Beach authorities need to watch bays where swimmers, surfers and sharks meet, without sending a crew out. We are a marine integrator. We fit each boat with one site's aerials, radio settings and sensors, and need a portable battery-electric monitoring boat to build on. It must give a steady picture by day and night, look under water, take sonar and weather readings, and release liquid shark repellent.

Four people carry it over sand and launch it by hand. It works among swimmers in sun, salt and surf, touches bottom, and may be rolled over; its batteries must then stay in place. One press on deck must stop all that drives, steers or aims, yet leave the radios alive. We must reach the electronics on site, and need a spare deck entry for a 6 mm cable.

The maker is a small machine and plastics shop. It has no laminating room, and makes no injection tools for lots this small.

| Target or limit | Value |
|---|---|
| Volume | 12 a year |
| Mass, ready to run | 70 kg at most |
| Length; width over all | 2.3 m; 0.8 m at most |
| Draught over all | 0.25 m at most |
| Standing thrust | 200 N at least |
| Time at full thrust | 25 min at least |
| Supply | 48 V, 3.2 kW at most |
| Picture stays level | Rolls of 25° each way, every 1.0 s |
| Camera payload | 0.4 kg |
| Pull on one handhold | 400 N |
| Gaps underneath that lead to turning parts | 12 mm at most |
| Repellent | 0.8 litre at least |
| Protection | IP66; floats when flooded |
| Fittings to accept | Weather station, 1 inch-14 thread; two N-type aerials; 51 mm sonar |

# The design

## What surf and four carriers ask

At 70 kg the boat weighs 687 N. If two of the four carriers stumble, each remaining handhold bears 343 N, so 400 N on one is a fair load.

A roll of 25° each way every second peaks at 25 × 2π = 157°/s and 17 rad/s². For the bottom I take a slam of 13 kPa. For batteries that hang upside down I take shocks of 5 g.

## Thrust among swimmers

| Option | For | Against |
|---|---|---|
| 150 mm ducted propeller | 200 N for an ideal 0.33 kW | About 0.1 m of hull draught plus 0.15 m leaves no room for duct and clearance; a 12 mm guard costs thrust |
| Waterjet | Nothing turns below the keel | About 2 kW at the shaft |

The jet wins on draught and safety, and its power sets the battery.

- **Thrust.** 3.2 N m at 6,000 rpm is 2.0 kW. At a pump efficiency of 65%, the 48 mm outlet, less 14% for its bars, throws water at about 12 m/s: 1,025 × 0.00155 × 11.8² = 220 N.
- **Pump.** A three-bladed 76 mm impeller runs in a replaceable acetal ring. Seven vanes behind it straighten the swirl.
- **Intake.** The grate's slots are 10.4 mm wide, and its bars 8 mm deep.
- **Outlet.** Open, its 48 mm bore would let a hand reach the blades. Three bars, 2 mm thick and 12 mm deep, are printed with the stator. They leave gaps of (48 − 6) / 4 = 10.5 mm, about 110 mm behind the blades.
- **Shaft.** At the motor's 9 N m peak, the 8.2 mm left beside the keyway sees 16 × 9,000 / (π × 8.2³) = 83 MPa; 316 yields in shear at about 118 MPa. At the running 3.2 N m, even a notch factor of 3 at the keyway gives only 89 MPa.
- **Reverse.** A bucket with two ducts turns the jet forward. The nozzle feeds one duct or the other, so the boat also steers astern.

Two packs of 750 Wh feed it. With motor and controller at 85%, plus 0.4 kW for everything else, the boat draws 2.8 kW: 1.5 / 2.8 h = 32 min.

## A hull that floats full of water

Laminate is out, as the maker cannot lay it up. Aluminium sheet of 2 mm weighs 5.4 kg/m² and dents; formed ASA of 3.6 mm weighs 3.9 kg/m². I choose ASA for hull and deck, formed in hollow tools so that the outside is true. The inside then strays by more than 1 mm, so the framing and the seam's strips get a 2 mm bond line.

Two 10 mm stringers carry motor, trays and guard. Between stringer and chine the bottom would span 247 mm: 0.013 × 247² / (2 × 3.6²) = 31 MPa, too near ASA's yield of about 40 MPa for repeated slams. A thin wall at Y 182 halves the span and brings this to 8 MPa. With the bow bulkhead it also dams the foam: 1,230 g at 32 kg/m³ is 38 litres.

## Holding the horizon

Pan and tilt alone leave the horizon leaning when the boat rolls and the camera looks ahead. A third axis along the line of sight cures that.

A direct-drive motor would have to hold the roll axis's unbalance of about 2.2 N m all the time. A 38 mm motor gives 0.1 N m, so each axis gets a flat 100:1 strain wave gear at about 70% efficiency. All three share one set of internals. The roll and tilt drums are 112 mm across and 58 mm long with their covers.

| Axis | Needs, N m | Rated / peak, N m |
|---|---|---|
| Pan | 2.0 when heeled 25° (4.4 kg of arms and drums at 0.11 m) | 7 / 18 |
| Roll | 5.0: 2.2 unbalance (2 kg at 0.11 m), 0.6 allowed for sway, 2.2 to turn the rotor through the gear | 7 / 18 |
| Tilt | 3.5 when looking abeam: 0.7 unbalance (2.4 kg head, 30 mm off its axis), 0.6 allowed for sway, 2.2 to turn the rotor | 7 / 18 |
| Impeller | 3.2 | 4.8 / 9 |
| Steering nozzle | Mostly friction, as the jet's lines pass through the pivot | 4 / 7 |
| Reverse bucket | 2.7, estimated | 4 / 7 |
| Underwater pan, tilt | Friction of a 30 g camera | 0.2 / 0.4, 0.08 / 0.15 |

At 200°/s and rated torque the gimbal motor needs 349 × 0.055 + 1.8 × 2 = 22.8 V of its 24 V. A crossed roller ring carries each output, and a pair of angular contact bearings takes the jet's thrust.

## Eyes under the keel

A camera that turns in a dry, clear dome needs no moving seal in the water. The pan servo closes the roof of its well, so a broken dome floods the well alone. A guard with two runners reaches 6 mm below the dome and is meant to take the grounding. The sonar lies ahead of both, in undisturbed water.

## A deck that grows in the sun

Aluminium frames hold the two covers. A deck 25 K warmer than at assembly outgrows the aft frame by (95 − 23) × 10⁻⁶ × 391 × 25 = 0.7 mm at each end. The frames therefore lie on 1.5 mm of bonded rubber, and the deck's 4.5 mm holes leave their M3 screws 0.75 mm.

Turret and arch stand on the aft cover. The arch lifts the weather station's foot 66 mm above the top of the level camera head.

## Materials and processes at twelve a year

| Pieces | Material and process | What that asks of the shape |
|---|---|---|
| Hull, deck, side seam strips | ASA, vacuum formed | 3° draft, rounded corners |
| Stringers, walls, bulkheads | ASA, laser-cut | Flat; slotted where they cross |
| Handles, duct, stator, nozzle, bucket, guard | PA12, powder printed | Metal inserts for machine screws |
| Lids, frames, arms, arch, head | 6061, milled, anodised | Corner radii for the cutter |
| Drums, hubs, pump housing, well | 6061, turned | Round; holes drilled in jigs |
| Trays, straps, stops | 5052, cut and bent | One thickness each: straps 4 mm, the rest 2 mm |
| Impeller; shaft; grate | 316: investment cast; turned; waterjet-cut | Blade tips turned to size; the grate's 3 mm bars are too thin for a laser in 8 mm plate |

Bought: motors, gear sets, bearings, seals, servos, batteries, enclosures, cameras, lamps, aerials, weather station, sonar, pumps and a 0.9 litre repellent tank.

## Lines, and one press to stop

Power runs from the packs through a 100 A fuse, the deck isolator and a contactor. The stop button breaks the coils of that contactor, of the relay that feeds gimbal and jet servos, and of a second relay, in the control box, that feeds the underwater turret. Straight from the computer's 12 V, that turret would go on aiming after a stop; through the relay it goes dead, and its picture with it. Radios stay on. A slip ring under the turret lets it pan without end. Cooling water comes from the pump and passes controller and motor.

Lines from the aft cover end in plugs, with slack for a 250 mm lift, so the cover can be laid aside.

## Building and servicing

1. Bond duct and framing into the hull, bolt on the handles, and pour the foam.
2. Fit shaft, motor, pump and steering from inside and astern.
3. Fit dome, guard, sonar and trays.
4. Bond the deck on and test the seam.
5. Load electronics through the aft opening and batteries through the fore hatch.
6. Plug in the aft cover, close both lids, and test for leaks.

Dome, impeller and anodes come off from outside.

## Check against the brief

| Target | Verdict |
|---|---|
| 12 a year | Met; no injection tools or laminating |
| 70 kg | To be weighed: planned at 55 kg, the pieces add up to about 63 |
| 2.3 m; 0.8 m | Met: about 2.07 m over the bucket, 0.73 m over the handles |
| Draught 0.25 m | To be tested; about 0.18 m over the guard |
| 200 N | To be tested; about 220 N worked out, with bars that narrow the outlet by 14%; weed may catch on them, so test with it too |
| 25 min | To be tested; 32 min worked out |
| 48 V, 3.2 kW | To be tested; 2.8 kW worked out at full thrust |
| Level picture | Met by calculation: ±30° and 200°/s; torque to be tested |
| Day and night | Met: a zoom camera and a thermal camera share the head |
| 0.4 kg payload | Met by calculation: 360 g of cameras are fitted, and 40 g more at 0.1 m adds 0.04 N m |
| 400 N on a handhold | To be proof-loaded; about 17 MPa estimated |
| 12 mm gaps | Met: 10.4 mm underneath, and 10.5 mm between the bars in the jet's outlet astern |
| 0.8 litre | Met: 0.9 litre |
| IP66 | To be tested |
| Floats flooded | To be tested; displaces about 73 litres, or 75 kg of sea water |
| Batteries held when inverted | Met at rest by calculation: 27 MPa in the aft strap. At 5 g it sees 107 × 5 × (2 / 4)² = 134 MPa, and 5052 yields at about 193 MPa; a 2 mm strap, with 107 MPa at rest, would bend at 1.8 g. Shocks in surf to be tested, on tray and screws too |
| Stop | Missed until a friction test shows that the roll axis then holds still; for the rest, circuit to be proved, with the second relay that cuts the underwater turret's 12 V |
| Spare entry | Met: one blanked M12 gland, which closes on cables of 3 to 6 mm |
| Fittings | Met: a 1 inch-14 and two 5/8 inch-24 threads in the arch, and a 52 mm hull opening |
| Electronics in reach | Met: both boxes lie under the aft opening, behind 20 screws |
| Touching bottom | Not shown: the guard's printed runners and eight screws have to be worked out for a grounding under the boat's weight, then drop-tested |
| Sun on the electronics | Not shown: the boxes give off 41 W in a closed hull, so their temperature in full sun has to be worked out and measured |

Trade-offs, some of them still open:

- The dome stands ahead of the intake on the centreline. A faired tail on the guard smooths its wake, but air may still reach the pump. A run at speed must settle this before release; if the jet draws air, the tail must grow or the dome move off the centreline.
- The gimbal has no brakes. After a stop, only gear and seal friction hold the roll axis. If that proves less than 2.2 + 0.6 = 2.8 N m, for unbalance and sway, it needs a brake, and a longer drum to hold it.
- The arch crosses part of the view astern.
- A bag drawn flat onto the grate chokes the jet. At 0.2 bar it would put about 106 MPa in bars 3 mm deep, so they are 8 mm deep: a full 1 bar gives 106 × 5 × (3 / 8)² = 75 MPa with their ends held stiff, or 1.5 times that, 112 MPa, if the ends tilt; 316 yields at about 205 MPa and bears both. The grate's edge stands 8 mm below the keel, and costs some speed.
- Beyond 25 K of warming, the frame screws begin to bear on the deck. Strong sun may well exceed that, so the deck's warming has to be measured, and its 4.5 mm holes widened to match, before release.
- Aluminium and stainless steel share sea water, so two zinc anodes need regular replacement.

## A roll axis that may sag

The model that follows has neither the brake nor the longer drum. The friction test that decides on them holds up its release.

design.py (build123d, millimetres) builds the pieces and their assembly, and ends with product, the parts list, where each made piece names the folder of its shop programs. Its other words: bodies: what moves as one, the first standing still; joins: how the copies of a body hold; joints: a tree, each at 0 in the pose drawn; loops: pins that close a linkage; couples: gears, screws, belts and cables; springs: their two ends; cables: drawn only; order: each copy with the way it comes from, and how far; show: about six seconds of the product at work; yearly: how many are made in a year; spec: the ratings, loads, sizes and flows of such a product; drives: what moves each axis; tools: tool points with their payload; balances: it walks, flies, swims or balances; unit: two parts of one bought reducer or screw. Part 1 of 6:

FILE: design.py
"""Portable uncrewed monitoring boat: a waterjet monohull with a three-axis camera gimbal, a sensor arch and an underwater turret.

The boat is laid out in its own frame (X forward from the transom, Y to port, Z up from the keel pad), and AFLOAT sets it down.
"""
import functools
import math
from collections import defaultdict
from dataclasses import dataclass

from build123d import *


# ================================================================ Sizes
# ---- Hull lines. A line is a polygon of (x, value, half length of the blend at that corner).
LENGTH = 1850
KNUCKLE = 190  # hull and deck are bonded at this level
SKIN = 3.6
DRAFT = 3  # degrees, of topsides and transom
STERN_R, CHINE_BLEND, SEAT_R = 14, 10, 10
BREADTH = [(0, 316, 0), (620, 321, 230), (1250, 293, 130), (1610, 213, 190), (LENGTH, 78, 0)]
CHINE_Z = [(0, 92, 0), (800, 94, 300), (1440, 111, 240), (LENGTH, 174, 0)]
CHINE_TUCK = [(0, 0, 0), (1220, 0, 100), (1650, 20, 100), (LENGTH, 60, 0)]  # the topsides flare toward the bow
VEE_Z = [(0, -29, 0), (900, -31, 300), (1500, -26, 200), (LENGTH, 90, 0)]  # where the bottom panels would meet
RAILS, RAIL_STEP, RAIL_W = (0.53, 0.76), 7, 7  # spray rails, as shares of the chine's breadth
PAD = [(0, 0, 0), (1230, 0, 230), (1645, 52, 170), (LENGTH, KNUCKLE, 0)]  # raked stem
RAMP_FOOT, FOREDECK_END = (945, 237), (1760, 208)
DECK_Z = [(0, 246, 0), (70, 263, 45), (270, 263, 90), (480, 241, 90), (720, 241, 70), (888, 256, 28), (*RAMP_FOOT, 22), (*FOREDECK_END, 55), (LENGTH, 201, 0)]
CROWN_Y = [(0, 256, 0), (270, 256, 90), (480, 232, 90), (860, 220, 50), (970, 264, 50), (1330, 246, 130), (1630, 186, 140), (LENGTH, 52, 0)]
SHEER_IN = [(0, 26, 0), (270, 26, 90), (520, 30, 120), (1250, 22, 130), (1560, 11, 120), (LENGTH, 10, 0)]  # top of the sheer bevel, inside the knuckle
SHEER_DROP = [(0, 6, 0), (270, 6, 90), (500, 17, 100), (720, 17, 70), (888, 30, 28), (945, 10, 22), (1300, 5, 150), (1560, 2, 100), (LENGTH, 2, 0)]  # and below the crown
SKIRT = 6  # upright band of the deck above the knuckle
BOND, SEAM, BEDDING, FRAME_BED = 0.1, 0.2, 0.08, 1.5  # glue under what is clamped flat to the skin or lies on a curve of it, sealant under the lights, rubber under the frames
GLUE = 2  # the bond line of all that is fitted to the inner face of a forming, which strays by more than 1
# ---- Framing
FRAMING_T, STRINGER_IN, STRINGER_TOP, HALVING_Z, SLOT_PLAY = 10, 53, 70, 40, 0.2
BULKHEAD_T, BULKHEAD_WINDOW = 6, dict(width=250, low=90, high=205)
STRINGER_Y = STRINGER_IN + FRAMING_T / 2
STRINGER_AFT, MID_BULKHEAD_X, BOW_BULKHEAD_X = 30, 970, 1500
FLOOR = SKIN + GLUE  # where the framing stands on the keel pad
LIMBERS, STRINGER_SLOTS = (60, 600, 1050), (210, 410, 530, 680, 770, 900, 1130, 1240)
WING_Y, WING_T, WING_HALVING_Z = 182, 2, 110
FOAM_TOP, FOAM_PORT, FOAM_POCKET = 174, dict(y=240, z=130, d=60), (92, 50, 45)
FOAM_SHRINK = 1.2  # what the foam may draw back from the skin as it cures
RIM = KNUCKLE - GLUE  # the hull is trimmed here
LAP = dict(t=2, lip=1.77, low=176, high=202, aft=16, fore=1700)  # the strips that back the seam
TRANSOM_STRIP, BREASTHOOK = dict(length=600, t=3), dict(aft=LAP["fore"] + 1, wall=4)
# ---- Handles
HANDLES = ((190, 165), (985, 160))  # x, z
HANDLE_PLAN = [(113, 0, 0), (116, 13, 14), (146, 23, 3), (142, 31, 3), (70, 45, 30)]  # half outline: along, out, corner radius
HANDLE_ROOT_H, HANDLE_GRIP_H, HANDLE_TIP_H, HANDLE_EDGE_R = 40, 35, 7, 2
HAND_HOLE, SLING_SLOT = dict(length=130, width=21, at=19, r=10), dict(length=104, width=13, r=6)
HANDLE_BOLTS, HANDLE_RING = 190, 12
BACKING = (80, 20, 4)
# ---- Covers. Half outlines: x, y, corner radius.
SEAT_Z = 238  # the level seat of the aft cover
FRAME_T, FRAME_RIM, FRAME_W, LID_T, LID_GAP = 12.7, 13, 31, 5, 0.5
FRAME_CHAMFER = 1.5
GASKET_T, GASKET_SET = 1, 0.8  # of the head, free and squeezed
CORD, CORD_SET, CORD_W = 2, 1.5, 2.8  # of the O-rings, free and squeezed, and the width of their grooves
LID_CORD_AT = 27.4  # in from the outline, inside the ring of screws
AFT_OUTLINE = [(83, 214, 16), (500, 216, 3000), (868, 203, 85), (880, 0, 1200)]
HATCH_OUTLINE = [(1058, 134, 20), (1148, 229, 25), (1430, 229, 650), (1702, 130, 22)]
AFT_FRAME_SCREWS = [(83, 70), (120, 230), (290, 230), (470, 230), (640, 230), (790, 230), (890, 90)]  # each lies on the ring nearest this point
AFT_LID_SCREWS = [(83, 50), (83, 160), (200, 230), (300, 230), (410, 230), (520, 230), (620, 230), (750, 230), (870, 190), (890, 65)]
HATCH_FRAME_SCREWS = [(1058, 105), (1152, 235), (1275, 235), (1415, 235), (1555, 200), (1690, 145), (1702, 50)]
HATCH_LID_SCREWS = [(1058, 60), (1066, 132), (1108, 184), (1180, 235), (1272, 235), (1428, 230), (1565, 190), (1690, 135), (1702, 40)]
HATCH_DISCS, HATCH_DISC_D, HATCH_RIB, HATCH_POCKET_DEPTH = [1180 + 102 * k for k in range(5)], 54, 25, 3
HATCH_POCKETS = [[(1135, 155), (1185, 34), (1257, 34), (1200, 199), (1176, 199)], [(1259, 190), (1283, 34), (1361, 34), (1324, 190)],
                 [(1382, 184), (1388, 34), (1464, 34), (1460, 172)], [(1516, 158), (1494, 34), (1590, 34), (1630, 120)]]
HATCH_END_POCKETS = [[(1102, 120), (1118, 120), (1156, 20)], [(1612, 20), (1648, 76), (1664, 70)]]  # halves, across the centreline
AFT_POCKET_DEPTH, AFT_POCKET_INSET, AFT_RIB, AFT_BOSS_R = 2, 42, 14, 92
AFT_PAD = [(83, 220), (341, 220), (326, 55), (362, 0)]  # the plain aft part of the lid
AFT_RIBS = (49, 126, 150)  # degrees about the pan axis
AFT_CROSS_RIB = ((435, 0), (505, 120))
LID_Z = SEAT_Z + FRAME_BED + FRAME_T
FRAME_HOLE, BEDDING_HOLE = 4.5, 2.6
NAV_LIGHT, NAV_D, NAV_H, NAV_SECTOR, NAV_TAIL = (1000, 221), 60, 30, 112, 44
NAV_STUD = 17
GLANDS = [(137 + 27.5 * k, 144) for k in range(5)]
ISOLATOR, STOP_BUTTON = (163, -133), (160, -90)
# ---- Arch. Side view: x, height above the lid.
ARCH_H, ARCH_W, ARCH_T, ARCH_BAR, ARCH_TOP_T, ARCH_EDGE_R = 400, 362, 12, 14, 18, 3
ARCH_TOP_R, ARCH_RECESS = 5, 1.5
ARCH_OUTLINE = [(112, 0, 0), (340, 0, 0), (336, 102, 150), (276, ARCH_H, 8), (137, ARCH_H, 8)]
CHEVRONS = [[(118, 130), (213, 190), (330, 112)], [(128, 262), (220, 314), (300, 262)]]
ARCH_FEET, ARCH_TOP_SCREWS = (122, 331), (147, 175, 238, 266)
WHIP, WHIP_H, WEATHER_X = (182, 126), 470, 207
ARCH_CABLE, ARCH_TIES, TIE_W, TIE_T = 6, (165, 300), 3, 0.8
# ---- Gimbal
PAN_X, PAN_ANGLE, AXES_Z = 740, 40, 485
ROLL_RANGE, TILT_RANGE = 30, (-100, 40)
PAN_BASE_D, PAN_BASE_H, PAN_BASE_BORE, PAN_BOLT_CIRCLE = 132, 62, 102, 115
PAN_CAP_T, PAN_CAP_CIRCLE, PAN_CAP_REGISTER = 5, 115, (126, 1)
ROLL_FACE, TILT_FACE = 152, 81  # from the crossing of the axes to the drums' faces
DRUM_D, DRUM_L, DRUM_BORE, COVER_T, COVER_CIRCLE, ARM_CIRCLE = 112, 52, 96, 6, 104, 40
HUB_D, HUB_FACE, NECK_CIRCLE, PILOT_D = 68, 6, 57, 30
NECK_D, NECK_L, TILT_NECK_L, NECK_FLANGE_T, NECK_BORE, NECK_TOP_CIRCLE = 44, 35, 24, 5, 12, 31
SPIGOT_D, SPIGOT_L, SPIGOT_SCREW = 28, 18, 11
SPIGOT_MOUTH, SPIGOT_MOUTH_ANGLE = 29.6, 30  # the lead-in of the head's bore, wider than the neck's O-ring
LAMP = dict(width=98, height=74, front=38, back=-20, centre=71, window=(68, 46), foot=(30, 42, 5), bevel=(6, 18))
LAMP_BAR = dict(length=478, width=24, t=8, boss=100, lamps=384, ties=120)
ARM_W, ARM_H, ARM_NOSE, ARM_EDGE_R, ARM_TOP_R, SCOOP_R, SCOOP_DEPTH = 82, 29, 40, 3, 2, 60, 13
ARM_WINDOWS = ((-78, 50), (-140, 54))  # middle, length
LINK_T, UPRIGHT_W, UPRIGHT_FOOT_T, CROSS_T, LINK_END_R, LINK_ROOT_H = 8, 46, 20, 14, 28, 72
CROSS_POCKET_DEPTH, SIDE_POCKET_DEPTH, PILOT_SEAT = 6, 3, (20, 2)
HEAD_W, HEAD_BOTTOM, HEAD_TOP, HEAD_DEPTH, HEAD_WALL, HEAD_BACK_R, FACE_T = 102, -42, 101, 104, 8, 6, 9
HEAD_OUTLINE = [(HEAD_W / 2, HEAD_BOTTOM, 11), (HEAD_W / 2, 68, 16), (39, 82, 10), (33, 99, 10), (16, 99, 14), (0, HEAD_TOP + 1, 50)]  # half, with a lug at each top screw
FACE_SCREWS = [(26, 93), (45, 64), (47, 27), (47, -14), (22, -38)]
WINDOWS = [dict(y=0, glass=44, clear=38, bezel=62, screws=(22, -48)), dict(y=50, glass=32, clear=28, bezel=51, screws=(47, -20))]
GLASS_T, GLASS_PLAY, GLASS_LEDGE, BEZEL_T, FACE_POCKET_DEPTH, FACE_CHAMFER = 3, 0.4, 7, 3, 2, 0.8
FACE_POCKETS = [(50, 36, 64, 78, 11), (50, 37, -12, 26, 11), (0, 39, -10, 30, 9), (0, 43, -46, -36, 11)]  # centre y, radius, from, to, width
SLED_POSTS, SLED_POST_L, SLED_T, IMU_Y = [(26, 26), (-26, 26), (0, 82), (0, -27)], 70, 2, 66
ENCODER = (38, 38, 10)
# ---- Joint drive, along its axis from the drum's face, the output toward +z
SEAL, WEAR_SLEEVE = dict(d=80, z=-1, t=5), dict(bore=67.4, z=-3, length=8)
CROSSED = dict(bore=60, d=76, z=-13, t=8)
GEAR = dict(d=60, cup=43, circle=54, boss_circle=19.5, floor=-11, z=-23.5, t=5, ratio=100)
CARRIER = dict(d=94, circle=85, flange=-18, back=-30.5, end=-44, posts=67)
ROTOR = dict(journal=15, seat=18, bore=11, front=-18, shoulder=-35.5, flat=6.9, flat_end=-24)
STATOR_D, STATOR_BORE, BOARD_POST_L, BOARD_D, BOARD_T = 38, 24, 18, 84, 1.6
WIRE_TUBE, TUBE_SEAL = dict(d=10, wall=0.5, front=2, end=-57.5), dict(d=14, t=3)
ENCODER_RING = dict(d=29, t=2, track=11.2, chip=0.9, gap=0.4)  # two tracks of 1.28 mm poles, whose field is gone 2 mm from the face
CABLE_WAY, BOARD_LEAD, LEAD_HOLE, COVER_RECESS = 6, (33, 0), 10, dict(bore=48, d=88, depth=3)
LEAD_D, LAMP_LEAD_D, LEAD_PLUG = 3, 4, dict(d=5.6, length=24)  # a plug passes a wire tube beside one lead
ARM_GROOVE, LINK_GROOVE_W, LAMP_SLOT, LAMP_PLUG_Y = (9, 13), 11, 152, 48
# Each gimbal lead in the pan arm's groove: where it leaves the neck (x, y, height), its place on the straight (y, height), and the x of its plug
LEADS = {"roll": (2.7, 0, 10.3, 1.2, 10.1, -70), "tilt": (0, 1.6, 7.5, 1.2, 2.9, -105), "head": (0, -1.6, 7.5, -1.2, 6.5, -140)}
# ---- Waterjet, along its axis from the transom (x to port, y up)
JET_Z, IMPELLER_D, TIP_GAP, OUTLET_D, JET_WALL = 64, 76, 0.35, 48, 4  # the gap closes to 0.3 as the wear ring is pressed in
JET_BORE = IMPELLER_D + 2 * TIP_GAP
PUMP = dict(d=88, liner=82, end=50, end_play=2, flange=124, flange_t=8, circle=110, tap_r=55)
PUMP_SEAT = dict(hole=93, glue=0.2, play=0.2, lead_in=(2, 3), barrel=99, rim=105)  # the lead-in widens the bore by 2 over 3
STATOR_CIRCLE, ANODE, TAP_RING = 108, dict(d=16, length=30, stud=7), dict(bore=7, cord=1.5, set=1.15, width=2.1)
IMPELLER = dict(hub=28, aft=10, nose=42, blades=3, trailing=15, leads=(88, 60), skew=5, bore=10)  # leads at the trailing and the leading edge
BLADE = [(0, 1), (6, 1.7), (18, 2.6), (34, 3.3), (50, 3.5), (66, 3.4), (80, 2.9), (91, 2.2), (97, 1.4), (100, 0.7)]  # degrees from the trailing edge, thickness
RAMP, RAMP_R, INTAKE_X, INTAKE = 32, 130, 207, (146, 78)
GRATE, GRATE_SCREWS = (186, 104, 8), (168, 80)
SHAFT_D, JOURNAL_D, SEAL_FACE, BEARINGS_AT, SHAFT_END, MOUNT_AT, MOUNT_T = 14, 12, 225, 245, 297, 324, 10
KEYS, MOTOR_KEY, COUPLING, MOTOR = (26, 286), 312, dict(d=32, z=277, length=45), dict(d=80, length=110, shaft=31)
CARRIER_CIRCLE, CAP_CIRCLE, MOTOR_CIRCLE = 56, 40, 45
BELL = dict(aft=244, step=270, nose=54, bore=56, d=62, flange=86, flange_t=5, circle=75, spigot=2)
MOUNT_HOLE, SHIM, SUPPORT_WASHER = 8, (14, 36, 1), dict(d=18, t=1.2)
VANES, VANE_TWIST = 7, (-22, -7, 0)  # the leading edges lean 40 degrees into the swirl of the right-handed impeller
OUTLET_BARS = dict(at=(-12.5, 0, 12.5), t=2, depth=12)  # gaps of 10.5 keep hands from the impeller
PIVOT_AT, LEVER, ROD_L, ROD_END_L = -95, 45, 170, 22
STEER_RANGE, BUCKET_RANGE, STEER_ROD_Y, BUCKET_ROD_X = 30, 70, 60, -70
ROD_D, ROD_SPIGOT = 4, dict(d=13, bead=14.2, length=10, bore=9)  # the rod wanders 1.3 each way in this bore
BOOT = dict(folds=8, root=11, flank=6, wall=0.8, cuff=6, grip=3.4, band=4)
SCOOP = dict(at=-76, r=38, turn=135, reach=36, height=64, wall=3, tilt=14, blunt=6.8)  # each of the bucket's two ducts
TRANSOM_FITTINGS, BILGE_OUTLET = [(125, 85), (160, 85)], (-158, 85)  # cooling water and repellent; bilge
BILGE_FITTING = dict(d=26.44, pitch=1.814, hole=27, flange=38, thread=18, flats=32, nut=9)  # G 3/4, whose nut passes over the barb
DRAIN = (-88, -32)
# ---- Equipment, all
WELL_X, WELL_D, WELL_TOP, WELL_FLANGE, WELL_CIRCLE, DOME_R, DOME_Z = 880, 88, 44, 128, 110, 42, -26
GUARD = dict(depth=74, base_t=3, foot=(48, 76), foot_t=7, root_t=12, sole_y=104, sole_t=8, bar=14, nose=105, tail=-268, fairing=-195, sole=(45, -252))  # along the keel from the well's axis
GUARD_WINDOWS, GUARD_SCREWS = [(66, 26, -62, -62), (-88, -88, -152, -152), (-174, -174, -226, -236)], (-248, -163, -78, 78)  # a window's corners: fore top, fore bottom, aft bottom, aft top
SONAR_X, SONAR_D, SONAR_LEAD, BILGE_X = 1040, 51, dict(z=58, hole=14), 520  # the sonar lies ahead of dome and guard, in smooth water
TRAY_T, TRAY_LIP = 2, 15
AFT_TRAY, BATTERY_TRAY, AFT_TRAY_WINDOWS = (465, 835, 340), (986, 1334, 310), (527, 652, 760)  # from, to, width
BATTERY, BATTERY_X, STRAP_W, STRAP_T, STRAP_XS = (300, 115, 105), 1160, 30, 4, (1130, 1250)
BATTERY_PLAY, STOP_FOOT, STOP_H, STOP_L = 0.2, 22, 16, 190
BATTERY_PLUG, CLINCH_HOLE = dict(x=30, length=36, width=36, height=20, nose=(20, 28, 12), poles=18), 5.4
BOX, BOX_X, BOX_Y, BOX_FLOOR = (216, 140, 104), 712, 82, 8
# Each cable has an entry of its own in a box's aft (-1) or fore (1) wall, in rows from below and from starboard. It is a gland M12 unless FITTINGS names another; the aft cover's lines end in sockets.
ENTRY_Y, ENTRY_Z = (-44, -16, 16, 44), (44, 65, 86)
POWER_WALLS = {-1: [("return", "controller", "bucket", "bilge pump"), ("isolator return", None, "stop", "dosing pump"), (None, "isolator feed", "charge", "steering")],
               1: [(None, None, "starboard battery", "port battery"), ("monitor", "12 V", "autopilot", "radio"), ("starboard light", "port light", "turret", "pan")]}
CONTROL_WALLS = {1: [("throttle", "leak probe", "underwater turret", "sonar"), ("radio", "autopilot", "12 V", "monitor"), ("Ethernet", None, None, "arch")]}
FITTINGS = {**dict.fromkeys(("controller", "starboard battery", "port battery"), "Gland M16"), **dict.fromkeys(("isolator feed", "isolator return"), "Power socket"),
            **dict.fromkeys(("stop", "charge", "turret", "pan", "Ethernet", "arch"), "Panel socket")}
SOCKET_SIZES = dict(thread=16, depth=8, flats=19, barrel=14, top=14, plug=18.5, tail=48)
TANK_PORTS = [(-30, 83), (40, 83)]  # filler, outlet
CONTROLLER, TANK, ROW_X = (90, 120, 38), (90, 120, 100), 527
POWER_MODULES = {"Contactor": (-72, -25, 48, 48, 62), "Main fuse": (-72, 38, 48, 24, 26), "Converter 24 V": (-8, -33, 72, 58, 26), "Converter 12 V": (62, -33, 54, 58, 26)}  # x, y, sizes
CONTROL_MODULES = {"Computer": (-50, -22, 90, 80, 34), "Autopilot": (-50, 44, 70, 38, 18), "Network switch": (56, -40, 72, 44, 22), "Command radio": (56, 4, 72, 32, 16), "Video radio": (56, 44, 72, 36, 20), "Turret relay": (7.5, -36, 24, 32, 18)}
POWER_BOARD, POWER_BOARD_AT, POWER_BOARD_HOLES = (136, 60), (27, 32), (126, 50)
POWER_PLUGS = {"supply": (-49, -22), "contactor": (-33, -22), "turret": (-13, -21), "pan": (9, -22), "lights": (22, -22), "autopilot": (43, -22),
               "stop": (-51, 22), "steering": (-34, 22), "bucket": (-18, 22), "bilge pump": (12, 22), "dosing pump": (30, 22), "radio": (50, 22), "monitor": (-2, 22)}
SUPPLY_POLES = 7.2  # of the distribution board's XT60 inlet
JOINT_PLUGS = {"supply": (0, 33), "motor": (0, -31)}


def tan(degrees):
    return math.tan(math.radians(degrees))


def polar(r, degrees):
    return r * math.cos(math.radians(degrees)), r * math.sin(math.radians(degrees))


def frame(origin, x_dir, z_dir):
    return Plane(origin, x_dir, z_dir).location


# ---- Frames of the main groups, in the boat's frame
AFLOAT = Pos(0, LENGTH / 2, GUARD["depth"]) * Rot(0, 0, -90)
DECK_SLOPE = (RAMP_FOOT[1] - FOREDECK_END[1]) / (FOREDECK_END[0] - RAMP_FOOT[0])
FOREDECK = Pos(0, 0, RAMP_FOOT[1] + DECK_SLOPE * RAMP_FOOT[0] + BEDDING) * Rot(0, math.degrees(math.atan(DECK_SLOPE)), 0)
SEAT = Pos(0, 0, SEAT_Z)
AFT_FRAME, HATCH_FRAME = SEAT * Pos(0, 0, FRAME_BED), FOREDECK * Pos(0, 0, FRAME_BED)
TURRET = Pos(PAN_X, 0, 0) * Rot(0, 0, PAN_ANGLE)
PAN = TURRET * Pos(0, 0, LID_Z + PAN_BASE_H)
ROLL = TURRET * frame((-ROLL_FACE, 0, AXES_Z), (0, 0, -1), (1, 0, 0))
TILT = TURRET * frame((0, TILT_FACE, AXES_Z), (-1, 0, 0), (0, -1, 0))
HEAD = TURRET * frame((0, 0, AXES_Z), (0, 1, 0), (1, 0, 0))
ARM_Z = LID_Z + PAN_BASE_H + HUB_FACE + LAMP_BAR["t"] + NECK_L
ARM = TURRET * Pos(0, 0, ARM_Z)
JET = Pos((KNUCKLE - JET_Z) * tan(DRAFT), 0, JET_Z) * Rot(0, -DRAFT, 0) * frame((0, 0, 0), (0, 1, 0), (1, 0, 0))
NOZZLE = JET * Pos(0, 0, PIVOT_AT)
BUCKET = NOZZLE * Rot(BUCKET_RANGE, 0, 0)  # raised
WELL = Pos(WELL_X, 0, 0)
TRAY_Z = STRINGER_TOP + TRAY_T
POWER_BOX, CONTROL_BOX = Pos(BOX_X, -BOX_Y, TRAY_Z), Pos(BOX_X, BOX_Y, TRAY_Z)


# ================================================================ Sketches and holes
ON_Z = (Align.CENTER, Align.CENTER, Align.MIN)
COARSE = {3: 0.5, 4: 0.7, 5: 0.8, 6: 1}
CLEARANCE = {3: 3.4, 4: 4.5, 5: 5.5, 6: 6.6, 8: 9}
FLIP = Rot(180, 0, 0)


def circle_of(d, count, start=0):
    return [polar(d / 2, start + 360 * k / count) for k in range(count)]


def corners_of(length, width, x=0, y=0):
    return [(x + i * length / 2, y + j * width / 2) for i in (-1, 1) for j in (-1, 1)]


def both_sides(points):
    return [*points, *((x, -y, *rest) for x, y, *rest in reversed(points) if y)]


def both_hands(points):
    return [*points, *((-x, y, *rest) for x, y, *rest in reversed(points) if x)]


def spot(place, x=0, y=0, z=0):
    return (place * Pos(x, y, z)).position


def up(z):
    """The frame of a face at height z that looks up."""
    return Pos(0, 0, z)


def down(z):
    """The frame of a face at height z that looks down; y is reversed in it."""
    return Pos(0, 0, z) * FLIP


def shape(points, radius=0, inset=0):
    """A polygon of (x, y) or (x, y, corner radius), drawn in by inset."""
    if sum(a[0] * b[1] - b[0] * a[1] for a, b in zip(points, [*points[1:], points[0]])) < 0:
        points = points[::-1]
    with BuildSketch() as sketch:
        Polygon(*(p[:2] for p in points), align=None)
        for x, y, *r in points:
            if r := (r[0] if r else radius):
                fillet(sketch.vertices().sort_by_distance((x, y, 0))[0], r)
        if inset:
            offset(amount=-inset)
    return sketch.sketch


def section(points):
    """The half section of a round piece, from (diameter, z)."""
    return Plane.XZ * shape([(d / 2, z) for d, z in points])


def band(points, width):
    """A strip of that width along a line of points, with round ends."""
    with BuildSketch() as sketch:
        for a, b in zip(points, points[1:]):
            SlotCenterPoint(((a[0] + b[0]) / 2, (a[1] + b[1]) / 2), b, width)
    return sketch.sketch


def softened(face, radius):
    """A face with every sharp corner rounded."""
    def sharp(v):
        ways = [e.tangent_at(0 if (e @ 0 - Vector(v)).length < 1e-4 else 1) for e in face.edges() if min((e @ k - Vector(v)).length for k in (0, 1)) < 1e-4]
        return abs(ways[0].dot(ways[1])) < 0.9999
    return face.fillet_2d(radius, [v for v in face.vertices() if sharp(v)])


def is_crease(solid, edge):
    """Whether two faces meet at an angle along this edge."""
    a, b = (face.normal_at(edge @ 0.5) for face in solid.faces() if edge in face.edges())
    return a.get_angle(b) > 5


@dataclass
class Holes:
    """Like holes in one face, whose frame's z points out of the material. A blind one ends in the drill's point."""
    face: Location
    at: list
    d: float
    depth: float
    blind: bool = False
    thread: tuple = None  # diameter, pitch, depth
    sink: float = 0  # diameter of a 90 degree countersink
    counter: tuple = None  # diameter and depth of a counterbore
    reamed: bool = False

    def places(self, lift=0):
        """Where the screws bear."""
        return [self.face * Pos(x, y, lift - (self.counter[1] if self.counter else 0)) for x, y in self.at]

    def cutters(self):
        steps = [(self.d, 1)]
        if self.thread:
            steps = [(self.thread[0], 1), (self.thread[0], -self.thread[2])] + [(self.d, -self.thread[2])] * self.blind
        if self.sink:
            steps = [(self.sink, 1), (self.sink, 0), (self.d, (self.d - self.sink) / 2)]
        if self.counter:
            steps = [(self.counter[0], 1), (self.counter[0], -self.counter[1]), (self.d, -self.counter[1])]
        end = [(self.d, -self.depth), (0, -self.depth - self.d / 2 / tan(59))] if self.blind else [(steps[-1][0], -self.depth - 0.5), (0, -self.depth - 0.5)]
        cutter = Solid.revolve(section([(0, 1), *steps, *end]).face(), 360, Axis.Z)
        return [self.face * Pos(x, y) * cutter for x, y in self.at]


def plain(face, at, m, depth, counter=None):
    """Clearance holes for screws of size m."""
    return Holes(face, at, CLEARANCE[m], depth, counter=counter)


def sunk(face, at, m, depth):
    """Clearance holes for ISO 10642 screws."""
    return Holes(face, at, CLEARANCE[m], depth, sink=round(2.24 * m, 1))


def tapped(face, at, m, depth, blind=True, pitch=None):
    pitch = pitch or COARSE[m]
    return Holes(face, at, round(m - pitch, 1), depth + 2 * pitch * blind, blind, (m, pitch, depth))


def drill(*patterns):
    for holes in patterns:
        add(holes.cutters(), mode=Mode.SUBTRACT)


def post(place, d, length, mode=Mode.ADD):
    """A round boss, or a flat-bottomed hole, from place along its z."""
    with Locations(place):
        Cylinder(d / 2, length, align=ON_Z, mode=mode)


def block(x, y, z, mode=Mode.ADD):
    """A box between two values of x, of y and of z."""
    with Locations((sum(x) / 2, sum(y) / 2, sum(z) / 2)):
        Box(abs(x[1] - x[0]), abs(y[1] - y[0]), abs(z[1] - z[0]), mode=mode)


def turned(points):
    with BuildPart() as part:
        revolve(section(points), Axis.Z)
    return part.part


def ring(bore, d, length):
    return turned([(bore, 0), (d, 0), (d, length), (bore, length)])


# ================================================================ Hull and deck
def fair(line, x):
    """A line's value at x: straight between its corners, a parabola round each."""
    slopes = [(b[1] - a[1]) / (b[0] - a[0]) for a, b in zip(line, line[1:])]
    value = line[0][1] + slopes[0] * (x - line[0][0])
    for (corner, _, r), before, after in zip(line[1:], slopes, slopes[1:]):
        d = x - corner
        value += (after - before) * (0 if d <= -r else d if d >= r else (d + r) ** 2 / (4 * r))
    return value


def topside(x, z):
    """Half breadth of the hull's side at height z."""
    drop = KNUCKLE - z
    return fair(BREADTH, x) - drop * tan(DRAFT) - fair(CHINE_TUCK, x) * drop / 90


def hull_offsets(x):
    """Half section from the keel round to above the knuckle: y, z and the length of each corner's blend."""
    vee, chine_z = fair(VEE_Z, x), fair(CHINE_Z, x)
    chine_y = topside(x, chine_z)
    rise = (chine_z - vee) / chine_y
    points = [(0, vee + 12 * rise, 0), (12, vee + 12 * rise, 3)]
    for share in RAILS:
        y = share * chine_y
        points += [(y, vee + rise * y - RAIL_STEP * 0.7, 6), (y + RAIL_W, vee + rise * (y + RAIL_W) + RAIL_STEP * 0.3, 6)]
    return [*points, (chine_y, chine_z, CHINE_BLEND), (topside(x, KNUCKLE + 30), KNUCKLE + 30, 0)]


def deck_offsets(x):
    """Half section from below the knuckle round to the centreline."""
    y, z = fair(BREADTH, x), fair(DECK_Z, x)
    return [(y + 30 * tan(DRAFT), KNUCKLE - 30, 0), (y - SKIRT * tan(DRAFT), KNUCKLE + SKIRT, 5), (y - fair(SHEER_IN, x), z - fair(SHEER_DROP, x), 16), (fair(CROWN_Y, x), z, 7), (0, z, 0)]


def inward(offsets, x, wall):
    """The half section moved in by a wall that is measured square to the surface."""
    here, ahead = offsets(x), offsets(x + 1)
    ways = [(Vector(*b[:2]) - Vector(*a[:2])).normalized() for a, b in zip(here, here[1:])]
    out = []
    for k, (y, z, blend) in enumerate(here):
        a, b = ways[max(k - 1, 0)], ways[min(k, len(ways) - 1)]
        normals = [Vector(-w.Y, w.X) for w in (a, b)]
        drift = Vector(ahead[k][0] - y, ahead[k][1] - z)
        depth = wall * sum(math.hypot(1, n.dot(drift)) for n in normals) / 2
        p = Vector(y, z) + (normals[0] + normals[1]) * (depth / (1 + a.dot(b)))
        out.append((p.X, p.Y, blend, depth * a.cross(b).Z / (1 + a.dot(b))))
    lengths = [math.dist(a[:2], b[:2]) for a, b in zip(here, here[1:])]
    return [(y, z, blend and max(min(blend, 0.45 * lengths[k - 1], 0.45 * lengths[k]) - turn, 1)) for k, (y, z, blend, turn) in enumerate(out)]


def station(x, half, lean):
    """A closed section from its half, with blended creases. It leans by the draft, as the transom does."""
    half = [p for p in half if p[0] > 1e-6]
    loop = both_hands(half)
    corners = [Vector(y, z) for y, z, _ in loop]
    place = lambda p: Vector(x + lean * tan(DRAFT) * (p.Y - KNUCKLE), p.X, p.Y)
    spans = [[place(p + (corners[(k + way) % len(loop)] - p).normalized() * loop[k][2]) for way in (-1, 1)] for k, p in enumerate(corners)]
    edges = []
    for k, (start, end) in enumerate(spans):
        if loop[k][2]:
            edges.append(Edge.make_bezier(start, place(corners[k]), end))
        edges.append(Edge.make_line(end, spans[(k + 1) % len(loop)][0]))
    return Wire(edges)


def lofted(offsets, wall, lean, end):
    """A body through the stations, with rounded transom corners; with a wall, the room inside it."""
    rows, centre = [], STERN_R - 0.25
    first = math.acos((centre - wall) / (STERN_R - wall))
    for angle in (first + (math.pi / 2 - first) * k / 4 for k in range(4)):
        x = centre - (STERN_R - wall) * math.cos(angle)
        rows.append(station(x, inward(offsets, x, STERN_R - (STERN_R - wall) * math.sin(angle)), lean))
    close = [830, 850, *range(865, 1000, 15), 1020] if lean > 0 else range(840, 1030, 40)  # close together at the deck's ramp
    for x in [*(centre + d for d in (0, 6, 14, 25, 40, 60, 85)), *range(130, 810, 32), *close, *(1050 + (end - 1050) * k / 24 for k in range(25))]:
        rows.append(station(x, inward(offsets, x, wall), lean))
    return Solid.make_loft(rows)


def pad_line(wall, ends=(-20, LENGTH + 20)):
    """Keel pad and stem in side view, moved in by the wall."""
    corners = [Vector(x, z) for x, z, _ in [(ends[0], 0, 0), *PAD[1:-1], (ends[1], fair(PAD, ends[1]), 0)]]
    ways = [(b - a).normalized() for a, b in zip(corners, corners[1:])]
    normals = [Vector(-w.Y, w.X) * wall for w in ways]
    last, edges = corners[0] + normals[0], []
    for k, (x, _, r) in enumerate(PAD[1:-1]):
        start, end = Vector(x - r, fair(PAD, x - r)) + normals[k], Vector(x + r, fair(PAD, x + r)) + normals[k + 1]
        edges += [Edge.make_line(last, start), Edge.make_bezier(start, corners[k + 1] + (normals[k] + normals[k + 1]) / (1 + ways[k].dot(ways[k + 1])), end)]
        last = end
    return [*edges, Edge.make_line(last, corners[-1] + normals[-1])]


@functools.cache
def hull_body(wall=0):
    """All that the hull displaces below the knuckle; with a wall, the room inside, which runs past the open top."""
    keel = pad_line(wall)
    a, b = keel[0] @ 0, keel[-1] @ 1
    profile = Face(Wire([*keel, *Wire.make_polygon([b, (b.X, 300), (a.X, 300), a], close=False).edges()]))
    body = lofted(hull_offsets, wall, -1, LENGTH + 8) & Solid.extrude(Plane.XZ.offset(400) * profile, (0, 800, 0))
    return body.solid().split(Plane.XY.offset(KNUCKLE + bool(wall)), Keep.BOTTOM)


@functools.cache
def deck_body(wall=0):
    """The deck above the knuckle, with the sunken seat of the aft cover; with a wall, the room under it."""
    seat, grow = both_sides([(-60, *AFT_OUTLINE[0][1:]), *AFT_OUTLINE[1:]]), (SEAT_R + wall) * tan(22.5)
    recess = Solid.make_loft([up(SEAT_Z - wall + rise) * shape(seat, inset=-grow - rise).face().outer_wire() for rise in (0, 50)], ruled=True)
    recess = recess.fillet(SEAT_R + 1.4 * wall, recess.faces().sort_by(Axis.Z)[0].edges())  # the sheet thins over this corner
    return (lofted(deck_offsets, wall, 1, LENGTH - wall) - recess).solid().split(Plane.XY.offset(KNUCKLE + SEAM - bool(wall)), Keep.TOP)


def side_frame(x, z, side):
    """The frame of the topside at x, z: its z points out of the hull."""
    at = lambda x, z: Vector(x, side * topside(x - (KNUCKLE - z) * tan(DRAFT), z), z)
    along = (at(x + 50, z) - at(x - 50, z)).normalized()
    return frame(at(x, z), along * -side, (at(x, z + 10) - at(x, z - 10)).cross(along) * side)


def on_ring(outline, inset, near):
    """The points of a cover's outline, drawn in by inset, that lie nearest those given, on both sides."""
    wire = shape(both_sides(outline), inset=inset).face().outer_wire()
    return both_sides([tuple(round(v, 1) for v in tuple(wire.closest_points((x, y, 0))[0])[:2]) for x, y in near])


def linkage(lever, swing):
    """Where a rod's two eyes lie, as (across, along the jet), and its servo's axis. Horn and lever point at each other, so the rod hardly leaves its line."""
    half = math.radians(swing)
    skew = LEVER * (1 - math.cos(half))
    axis = (2 * LEVER - skew, PIVOT_AT + math.sqrt(ROD_L ** 2 - skew ** 2))
    across, along = polar(LEVER, lever)
    return (across, PIVOT_AT + along), (axis[0] - across, axis[1] + along), axis


def crossing(swing):
    """The middle of the little way that a rod wanders across the transom."""
    passes = [a[0] - a[1] * (b[0] - a[0]) / (b[1] - a[1]) for a, b, _ in (linkage(lever, swing) for lever in (-swing, 0, swing))]
    return (min(passes) + max(passes)) / 2


STEER_EYE, STEER_HORN, STEER_AXIS = linkage(0, STEER_RANGE)
BUCKET_EYE, BUCKET_HORN, BUCKET_AXIS = linkage(BUCKET_RANGE / 2, BUCKET_RANGE / 2)
ROD_HOLES = [(crossing(STEER_RANGE), STEER_ROD_Y), (BUCKET_ROD_X, crossing(BUCKET_RANGE / 2))]
HANDLE_FRAMES = [side_frame(x, z, side) for x, z in HANDLES for side in (1, -1)]
HANDLE_SCREWS = [(-HANDLE_BOLTS / 2, 0), (HANDLE_BOLTS / 2, 0)]
PUMP_BOLTS, COOLING_TAP = circle_of(PUMP["circle"], 4, 45), [(0, PUMP["tap_r"])]
TRANSOM = JET * FLIP
from_aft = lambda points: [(x, -y) for x, y in points]
ROD_SPIGOTS = [TRANSOM * Pos(x, y) for x, y in from_aft(ROD_HOLES)]
GRATE_AT, WELL_BOLTS = corners_of(*GRATE_SCREWS, INTAKE_X), circle_of(WELL_CIRCLE, 6)
GUARD_AT = both_sides([(x, STRINGER_Y) for x in GUARD_SCREWS])
SONAR = frame((SONAR_X, 0, fair(PAD, SONAR_X)), (2, 0, fair(PAD, SONAR_X + 1) - fair(PAD, SONAR_X - 1)), (fair(PAD, SONAR_X - 1) - fair(PAD, SONAR_X + 1), 0, 2))  # square to the keel pad
KEEL_HOLES = [plain(down(0), GRATE_AT, 4, SKIN), plain(WELL * down(0), WELL_BOLTS + GUARD_AT, 4, SKIN)]
SIDE_HOLES = [Holes(TRANSOM, [(0, 0)], PUMP_SEAT["hole"], SKIN), plain(TRANSOM, PUMP_BOLTS, 6, SKIN), plain(TRANSOM, from_aft(COOLING_TAP), 6, SKIN),
              Holes(TRANSOM, from_aft([*ROD_HOLES, *TRANSOM_FITTINGS, DRAIN]), 14, SKIN), Holes(TRANSOM, from_aft([BILGE_OUTLET]), BILGE_FITTING["hole"], SKIN),
              *(plain(place, HANDLE_SCREWS, 8, SKIN) for place in HANDLE_FRAMES)]
AFT_FRAME_AT, AFT_LID_AT = on_ring(AFT_OUTLINE, FRAME_RIM / 2, AFT_FRAME_SCREWS), on_ring(AFT_OUTLINE, FRAME_RIM + 9, AFT_LID_SCREWS)
HATCH_FRAME_AT, HATCH_LID_AT = on_ring(HATCH_OUTLINE, FRAME_RIM / 2, HATCH_FRAME_SCREWS), on_ring(HATCH_OUTLINE, FRAME_RIM + 9, HATCH_LID_SCREWS)
DECK_HOLES = [Holes(SEAT, AFT_FRAME_AT, FRAME_HOLE, SKIN), Holes(FOREDECK, HATCH_FRAME_AT, FRAME_HOLE, SKIN), Holes(FOREDECK, both_sides([NAV_LIGHT]), 10.5, SKIN)]


def keel_openings():
    """Intake, sonar and camera well"""
    with BuildSketch() as sketch:
        with Locations((INTAKE_X, 0)):
            RectangleRounded(*INTAKE, 12)
        for x, d in ((SONAR_X, SONAR_D + 1), (WELL_X, WELL_D + 1)):
            with Locations((x, 0)):
                Circle(d / 2)
    return sketch.sketch


def cover_opening(outline, inset=FRAME_W):
    return shape([(x, y, max(r, FRAME_W + 8) - inset) for (x, y), (_, _, r) in zip(drawn_in(both_sides(outline), inset), both_sides(outline))])


def drawn_in(points, by):
    """A clockwise polygon's corners, moved inward."""
    ways = [(Vector(*b[:2]) - Vector(*a[:2])).normalized() for a, b in zip(points, [*points[1:], points[0]])]
    moves = [Vector(a.Y + b.Y, -a.X - b.X) * (by / (1 + a.dot(b))) for a, b in zip([ways[-1], *ways], ways)]
    return [(p[0] + m.X, p[1] + m.Y) for p, m in zip(points, moves)]


def make_hull():
    with BuildPart() as part:
        add(hull_body().cut(hull_body(SKIN), *(c for holes in KEEL_HOLES + SIDE_HOLES for c in holes.cutters())))
        extrude(up(-1) * keel_openings(), SKIN + 2, mode=Mode.SUBTRACT)
        split(bisect_by=Plane.XY.offset(RIM), keep=Keep.BOTTOM)
    return part.part


def make_deck():
    with BuildPart() as part:
        add(deck_body().cut(deck_body(SKIN), *(c for holes in DECK_HOLES for c in holes.cutters())))
        extrude([place * cover_opening(outline).face() for place, outline in ((SEAT, AFT_OUTLINE), (FOREDECK, HATCH_OUTLINE))], SKIN + 1, both=True, mode=Mode.SUBTRACT)
    return part.part


# ================================================================ Framing and handles
MOUNT_SCREWS = [(-42, MOUNT_AT + MOUNT_T / 2), (-21, MOUNT_AT + MOUNT_T / 2)]  # up and along the jet
BRACKET_SCREWS = [(-25, 65), (-25, 120)]
AFT_TRAY_SCREWS, BATTERY_TRAY_SCREWS = (473, 590, 828), [BATTERY_X + side * (BATTERY[0] / 2 + 14) for side in (-1, 1)]
side_view = lambda points: [(spot(JET, 0, y, z).X, spot(JET, 0, y, z).Z) for y, z in points]
STRINGER_HOLES = [Holes(up(FRAMING_T / 2), side_view(MOUNT_SCREWS), MOUNT_HOLE, FRAMING_T), Holes(up(FRAMING_T / 2), side_view(BRACKET_SCREWS), 3.3, FRAMING_T),
                  Holes(frame((0, STRINGER_TOP, 0), (1, 0, 0), (0, 1, 0)), [(x, 0) for x in (*AFT_TRAY_SCREWS, *BATTERY_TRAY_SCREWS)], 3.3, 14, blind=True),
                  Holes(frame((WELL_X, FLOOR, 0), (1, 0, 0), (0, -1, 0)), [(x, 0) for x in GUARD_SCREWS], 3.3, 14, blind=True)]


def above_pad(x, wall):
    """The height of a face that lies that far inside keel pad and stem."""
    return fair(PAD, x) + wall * math.hypot(1, fair(PAD, x + 1) - fair(PAD, x))


def stringer_outline(glue):
    floor = [(x, above_pad(x, SKIN + glue)) for x in (STRINGER_AFT, *range(1000, BOW_BULKHEAD_X + 1, 50))]
    return shape([*floor, (BOW_BULKHEAD_X, STRINGER_TOP), (STRINGER_AFT, STRINGER_TOP)])


def make_stringer():
    """Lies in side view, with a halving slot for the mid bulkhead and limber holes"""
    with BuildPart() as part:
        with BuildSketch(Plane.XY.offset(-FRAMING_T / 2)):
            add(stringer_outline(GLUE))
            with Locations((MID_BULKHEAD_X + BULKHEAD_T / 2, STRINGER_TOP)):
                Rectangle(BULKHEAD_T + SLOT_PLAY, 2 * (STRINGER_TOP - HALVING_Z), mode=Mode.SUBTRACT)
            with Locations([(x, FLOOR) for x in LIMBERS]):
                Circle(12, mode=Mode.SUBTRACT)
            with Locations([(x, HALVING_Z) for x in STRINGER_SLOTS]):
                SlotOverall(76, 32, mode=Mode.SUBTRACT)
        extrude(amount=FRAMING_T)
        drill(*STRINGER_HOLES)
    return part.part


def inside_hull(x, glue=GLUE):
    """The half section inside the skin and its bond line at x, from the keel pad to the top of the foam."""
    count = len(hull_offsets(x))
    points = [inward(hull_offsets, x - (KNUCKLE - hull_offsets(x)[k][1]) * tan(DRAFT), SKIN + glue)[k] for k in range(1, count)]
    slopes = [math.degrees(math.atan2(b[1] - a[1], b[0] - a[0])) for a, b in zip(points, points[1:])]
    turns = [after - before for before, after in zip(slopes, slopes[1:])]
    cut = lambda a, b, z: (a[0] + (b[0] - a[0]) * (z - a[1]) / (b[1] - a[1]), z)
    return [(*cut(*points[:2], above_pad(x, SKIN + glue)), 0), *((y, z, blend / tan(abs(turn) / 2) * (1.2 if turn > 0 else 0.6)) for (y, z, blend), turn in zip(points[1:], turns)), (*cut(*points[-2:], FOAM_TOP), 0)]


BULKHEAD_CROWN = inward(deck_offsets, MID_BULKHEAD_X + BULKHEAD_T - 2, SKIN + GLUE)[-2]
BULKHEAD_TOP = (BULKHEAD_CROWN[0] - 10, BULKHEAD_CROWN[1])


def make_mid_bulkhead():
    """Carries the deck between the covers, clear of the seam's strips, and lets cables and foam through"""
    side, window = inside_hull(MID_BULKHEAD_X + BULKHEAD_T), BULKHEAD_WINDOW
    with BuildPart() as part:
        with BuildSketch():
            add(shape(both_hands([*side, (side[-1][0] - 14, FOAM_TOP, 0), (*BULKHEAD_TOP, 0)])))
            for way in (1, -1):
                with Locations((way * STRINGER_Y, 0)):
                    Rectangle(FRAMING_T + SLOT_PLAY, 2 * HALVING_Z, mode=Mode.SUBTRACT)
                with Locations((way * (WING_Y + WING_T / 2), 0)):
                    Rectangle(WING_T + SLOT_PLAY, 2 * WING_HALVING_Z, mode=Mode.SUBTRACT)
                with Locations((way * FOAM_PORT["y"], FOAM_PORT["z"])):
                    Circle(FOAM_PORT["d"] / 2, mode=Mode.SUBTRACT)
            with Locations((0, FLOOR)):
                Circle(14, mode=Mode.SUBTRACT)
            with Locations((0, SONAR_LEAD["z"])):
                Circle(SONAR_LEAD["hole"] / 2, mode=Mode.SUBTRACT)
            with Locations((0, (window["low"] + window["high"]) / 2)):
                RectangleRounded(window["width"], window["high"] - window["low"], 30, mode=Mode.SUBTRACT)
        extrude(amount=BULKHEAD_T)
    return part.part


def make_bow_bulkhead():
    """Ends the stringers and wing walls, and dams the foam"""
    with BuildPart() as part:
        extrude(shape(both_hands(inside_hull(BOW_BULKHEAD_X + BULKHEAD_T))), BULKHEAD_T)
    return part.part


def bottom_inside(x, y, glue):
    """The height of the bottom's inner face, with a glue line on it."""
    z = STRINGER_TOP
    for _ in range(2):
        corners = inward(hull_offsets, x - (KNUCKLE - z) * tan(DRAFT), SKIN + glue)[1:-1]
        z = fair([(cy, cz, 0.8 * blend) for cy, cz, blend in corners], y)
    return z


def wing_wall_outline(glue):
    transom, y = lambda z: (SKIN + glue + (KNUCKLE - z) * tan(DRAFT), z), WING_Y + WING_T
    floor = [(x, bottom_inside(x, y, glue)) for x in (*range(200, 1400, 40), *range(1400, BOW_BULKHEAD_X + 1, 5))]
    return shape([(*transom(bottom_inside(STRINGER_AFT, y, glue)), STERN_R - SKIN - glue + 0.7), *floor, (BOW_BULKHEAD_X, FOAM_TOP), transom(FOAM_TOP)])


def make_wing_wall():
    """Lies in side view. It dams the foam, and halves the bottom's span to 125: 8 MPa in a slam of 13 kPa"""
    with BuildPart() as part:
        with BuildSketch(Plane.XY.offset(-WING_T / 2)):
            add(wing_wall_outline(GLUE))
            with Locations((MID_BULKHEAD_X + BULKHEAD_T / 2, FOAM_TOP)):
                Rectangle(BULKHEAD_T + SLOT_PLAY, 2 * (FOAM_TOP - WING_HALVING_Z), mode=Mode.SUBTRACT)
        extrude(amount=WING_T)
    return part.part


def make_framing_adhesive():
    """The beads that stringers, wing walls and bulkheads are set into, while a jig holds their tops level"""
    with BuildPart() as part:
        for outline, glue, y, t in ((stringer_outline, BOND, STRINGER_Y, FRAMING_T), (wing_wall_outline, SEAM, WING_Y + WING_T / 2, WING_T)):
            extrude([(Plane.XZ.offset(side * y) * (outline(glue) - outline(GLUE))).face() for side in (1, -1)], t / 2, both=True)
        for x in (MID_BULKHEAD_X, BOW_BULKHEAD_X):
            skin, web = (shape(both_hands(inside_hull(x + BULKHEAD_T, glue))) for glue in (1.5 * BOND, GLUE))
            extrude(Plane.YZ.offset(x) * (skin - web), BULKHEAD_T, dir=(1, 0, 0))
        drill(plain(WELL * down(SKIN), GUARD_AT, 4, GLUE))
    return part.part


def make_bulkhead_adhesive():
    """The bead on top of the mid bulkhead"""
    y, z = BULKHEAD_TOP
    with BuildPart() as part:
        block((MID_BULKHEAD_X, MID_BULKHEAD_X + BULKHEAD_T), (-y, y), (z, z + GLUE))
    return part.part


def lap_line(x, wall):
    """The port side's section across the seam, that far inside the skin's outer face."""
    station_x = lambda z: x - abs(z - KNUCKLE) * tan(DRAFT)
    between = lambda a, b, z: (a[0] + (b[0] - a[0]) * (z - a[1]) / (b[1] - a[1]), z)
    hull = lambda z: between(*inward(hull_offsets, station_x(z), wall)[-2:], z)
    deck = lambda z, k: between(*inward(deck_offsets, station_x(z), wall)[k:k + 2], z)
    skirt, bevel = KNUCKLE + 0.5, KNUCKLE + SKIRT + 2
    return [hull(LAP["low"]), min(hull(skirt), deck(skirt, 0)), deck(bevel, 1), deck(LAP["high"], 1)]


def lap_loft(outline, start, end):
    count = round((end - start) / 35)
    return Solid.make_loft([Wire.make_polygon([(x, y, z) for y, z in outline(x)]) for x in (start + (end - start) * k / count for k in range(count + 1))])


@functools.cache
def make_port_seam_strip():
    """Bonded into the hull, it stands above the knuckle, leads the deck down and laps the seam"""
    face = lambda x, depth: lap_line(x, SKIN + GLUE + depth)
    with BuildPart() as part:
        add(lap_loft(lambda x: [*face(x, 0), face(x, LAP["lip"])[-1], *face(x, LAP["t"])[-2::-1]], LAP["aft"], LAP["fore"]))
    return part.part


def mirrored(piece):
    with BuildPart() as part:
        add(mirror(piece, Plane.XZ, mode=Mode.PRIVATE))
    return part.part


def make_starboard_seam_strip():
    return mirrored(make_port_seam_strip())


transom_line = lambda wall: [(wall + abs(z - KNUCKLE) * tan(DRAFT), z) for z in (LAP["low"], KNUCKLE, LAP["high"])]
TRANSOM_STRIP_SECTION = [*transom_line(FLOOR), *((FLOOR + TRANSOM_STRIP["t"], LAP[end]) for end in ("high", "low"))]


def make_transom_strip():
    """Laps the seam across the stern"""
    with BuildPart() as part:
        extrude(Plane.XZ * shape(TRANSOM_STRIP_SECTION), TRANSOM_STRIP["length"] / 2, both=True)
    return part.part

@functools.cache
def bow_room(wall):
    """The room that far inside hull and deck, from the end of the seam strips to the stem."""
    def outline(x):
        low, knuckle, *_ = lap_line(x, wall)
        return both_hands([low, knuckle, *(corner[:2] for corner in inward(deck_offsets, x, wall)[2:-1])])
    stem = [(x, above_pad(x, wall)) for x in (LENGTH - 100, LENGTH)]
    room = lap_loft(outline, BREASTHOOK["aft"], LENGTH - wall - 1)
    return room - Solid.extrude((Plane.XZ.offset(LENGTH / 2) * shape([*stem, (LENGTH, stem[0][1])])).face(), (0, LENGTH, 0))


def breasthook_opening():
    """Leaves an arm along each side, and a block between stem and deck."""
    half = [(x, lap_line(x, FLOOR + BREASTHOOK["wall"])[-1][0]) for x in (BREASTHOOK["aft"] - 1, BREASTHOOK["aft"] + 50)]
    return up(LAP["low"] - 1) * shape(both_sides([(*half[0], 0), (*half[1], 100), (LENGTH - 40, 75, 20)]))


def make_breasthook():
    """Carries the lap round the bow, and ties the stem to the deck"""
    with BuildPart() as part:
        add(bow_room(FLOOR))
        extrude(breasthook_opening(), KNUCKLE, mode=Mode.SUBTRACT)
    return part.part


def make_seam_adhesive():
    """Fills the gap between the rims of hull and deck, and the bond line behind the strips and the breasthook. Spacers keep its thickness"""
    skin = SKIN + SEAM
    side = lap_loft(lambda x: [*lap_line(x, skin), *lap_line(x, FLOOR)[::-1]], LAP["aft"], LAP["fore"])
    with BuildPart() as part:
        add(hull_body().split(Plane.XY.offset(RIM), Keep.TOP) - hull_body(SKIN + FOAM_SHRINK))
        add([side, side.mirror(Plane.XZ), bow_room(skin) - bow_room(FLOOR) - Solid.extrude(breasthook_opening().face(), (0, 0, KNUCKLE))])
        extrude(Plane.XZ * shape([*transom_line(skin), *transom_line(FLOOR)[::-1]]), TRANSOM_STRIP["length"] / 2, both=True)
    return part.part


def pump_pad():
    """Outline that the transom pad and the duct's flange share."""
    with BuildSketch() as sketch:
        RectangleRounded(100, 100, 11)
        Circle(PUMP_SEAT["rim"] / 2)
        with Locations(COOLING_TAP):
            Circle(12)
    return softened(sketch.face(), 4)


TRANSOM_PAD_HOLES = [plain(up(FRAMING_T), PUMP_BOLTS, 6, FRAMING_T), plain(up(FRAMING_T), COOLING_TAP, 6, FRAMING_T)]


def make_transom_pad():
    """Spreads the pump's thrust"""
    with BuildPart() as part:
        extrude(pump_pad(), FRAMING_T)
        post(up(0), PUMP_SEAT["hole"], FRAMING_T, Mode.SUBTRACT)
        drill(*TRANSOM_PAD_HOLES)
    return part.part


def poured(x, y):
    """The room inside the skin between two values of x and of y, up to the foam's top."""
    return hull_body(SKIN + FOAM_SHRINK) & Solid.make_box(x[1] - x[0], y[1] - y[0], FOAM_TOP, Plane((x[0], y[0], 0)))


@functools.cache
def make_port_side_foam():
    """Poured behind the wing wall, with waxed plugs over the handles' bolts, and trimmed level"""
    with BuildPart() as part:
        add(poured((0, BOW_BULKHEAD_X), (WING_Y + WING_T, LENGTH)))
        with BuildSketch(Plane.YZ.offset(MID_BULKHEAD_X)):
            Rectangle(LENGTH, LENGTH)
            with Locations((FOAM_PORT["y"], FOAM_PORT["z"])):
                Circle(FOAM_PORT["d"] / 2 - FOAM_SHRINK, mode=Mode.SUBTRACT)
        extrude(amount=BULKHEAD_T, mode=Mode.SUBTRACT)
        with Locations([place * Pos(x, y, -FOAM_POCKET[2] / 2) for place in HANDLE_FRAMES[::2] for x, y in HANDLE_SCREWS]):
            Box(*FOAM_POCKET, mode=Mode.SUBTRACT)
    return part.part


def make_starboard_side_foam():
    return mirrored(make_port_side_foam())


def make_bow_foam():
    with BuildPart() as part:
        add(poured((BOW_BULKHEAD_X + BULKHEAD_T, LENGTH), (-LENGTH, LENGTH)))
    return part.part


def make_handle():
    """A horned cleat with a hand hole and a slot for a sling; z points away from the hull. Either bar of the grip bears 400 N alone."""
    (root, _, _), _, (tip, _, _), _, (grip, depth, _) = HANDLE_PLAN
    with BuildPart() as part:
        extrude(Plane.XZ * shape(both_hands(HANDLE_PLAN)), HANDLE_ROOT_H / 2, both=True)
        outlines = [(0, HANDLE_ROOT_H / 2, root - 15, tip + 35), (depth, HANDLE_GRIP_H / 2, grip, tip - 15)]
        loft([up(z) * shape(both_hands(both_sides([(flat, half, 40), (end + 20, HANDLE_TIP_H / 2 - 2, 0)]))) for z, half, flat, end in outlines], ruled=True, mode=Mode.INTERSECT)
        fillet([edge for edge in part.edges() if edge.bounding_box().min.Y * edge.bounding_box().max.Y > 0 and is_crease(part.part, edge) and edge.center().Z > 0.1], HANDLE_EDGE_R)
        with BuildSketch(Plane.XZ):
            with Locations((0, HAND_HOLE["at"])):
                RectangleRounded(HAND_HOLE["length"], HAND_HOLE["width"], HAND_HOLE["r"])
        extrude(amount=HANDLE_ROOT_H, both=True, mode=Mode.SUBTRACT)
        with BuildSketch(Plane.XY.offset(HAND_HOLE["at"])):
            RectangleRounded(SLING_SLOT["length"], SLING_SLOT["width"], SLING_SLOT["r"])
        extrude(amount=depth, mode=Mode.SUBTRACT)
        mouths = [part.faces().sort_by(Axis.Z)[-1], *(part.faces().sort_by_distance((0, side * HANDLE_ROOT_H, HAND_HOLE["at"]))[0] for side in (1, -1))]
        fillet([edge for face in mouths for edge in face.inner_wires()[0].edges()], HANDLE_EDGE_R)
        for x, y in HANDLE_SCREWS:
            post(Pos(x, y), 9, 14, Mode.SUBTRACT)  # for M8 inserts
            face_groove(dict(bore=HANDLE_RING, z=0), x, y)  # an O-ring round each bolt
    return part.part


def make_backing_plate():
    with BuildPart() as part:
        with BuildSketch():
            RectangleRounded(*BACKING[:2], 8)
            Circle(CLEARANCE[8] / 2, mode=Mode.SUBTRACT)
        extrude(amount=BACKING[2])
    return part.part


# ================================================================ Covers
LEDGE = FRAME_T - LID_T  # the lid lands on metal, which sets the squeeze of its cord
frame_holes = lambda rim, ledge: [sunk(up(FRAME_T), rim, 3, FRAME_T), tapped(up(LEDGE), ledge, 4, LEDGE, blind=False)]
AFT_FRAME_HOLES, HATCH_FRAME_HOLES = frame_holes(AFT_FRAME_AT, AFT_LID_AT), frame_holes(HATCH_FRAME_AT, HATCH_LID_AT)
HATCH_LID_HOLES = [sunk(up(0), HATCH_LID_AT, 4, LID_T)]
PAN_BOLTS, SLIP_RING_SCREWS = circle_of(PAN_BOLT_CIRCLE, 6, 30), circle_of(35, 3)
about_pan = lambda points: [tuple(spot(TURRET, x, y))[:2] for x, y in points]
PAN_LEAD = about_pan([BOARD_LEAD])
AFT_LID_HOLES = [sunk(up(0), AFT_LID_AT, 4, LID_T), plain(up(0), about_pan(PAN_BOLTS), 5, LID_T), tapped(up(0), about_pan(SLIP_RING_SCREWS), 3, LID_T, blind=False),
                 Holes(up(0), [(PAN_X, 0), *PAN_LEAD], LEAD_HOLE, LID_T), tapped(up(0), GLANDS, 12, LID_T, blind=False, pitch=1.5), tapped(up(0), [STOP_BUTTON], 16, LID_T, blind=False, pitch=1),
                 Holes(up(0), [ISOLATOR], 22, LID_T), sunk(down(-LID_T), both_sides([(x, (ARCH_W - ARCH_T) / 2) for x in ARCH_FEET]), 6, LID_T)]


def rebate(outline, gap=0):
    return shape(both_sides(outline), inset=FRAME_RIM + gap)


def cord_groove(outline):
    return cover_opening(outline, LID_CORD_AT - CORD_W / 2) - cover_opening(outline, LID_CORD_AT + CORD_W / 2)


def cover_frame(outline, holes):
    with BuildPart() as part:
        extrude(shape(both_sides(outline)), FRAME_T)
        chamfer(part.faces().sort_by(Axis.Z)[-1].edges(), FRAME_CHAMFER)
        extrude(up(LEDGE) * rebate(outline), FRAME_T, mode=Mode.SUBTRACT)
        extrude(cover_opening(outline), FRAME_T, mode=Mode.SUBTRACT)
        extrude(up(LEDGE - CORD_SET) * cord_groove(outline), CORD_SET, mode=Mode.SUBTRACT)
        drill(*holes)
    return part.part
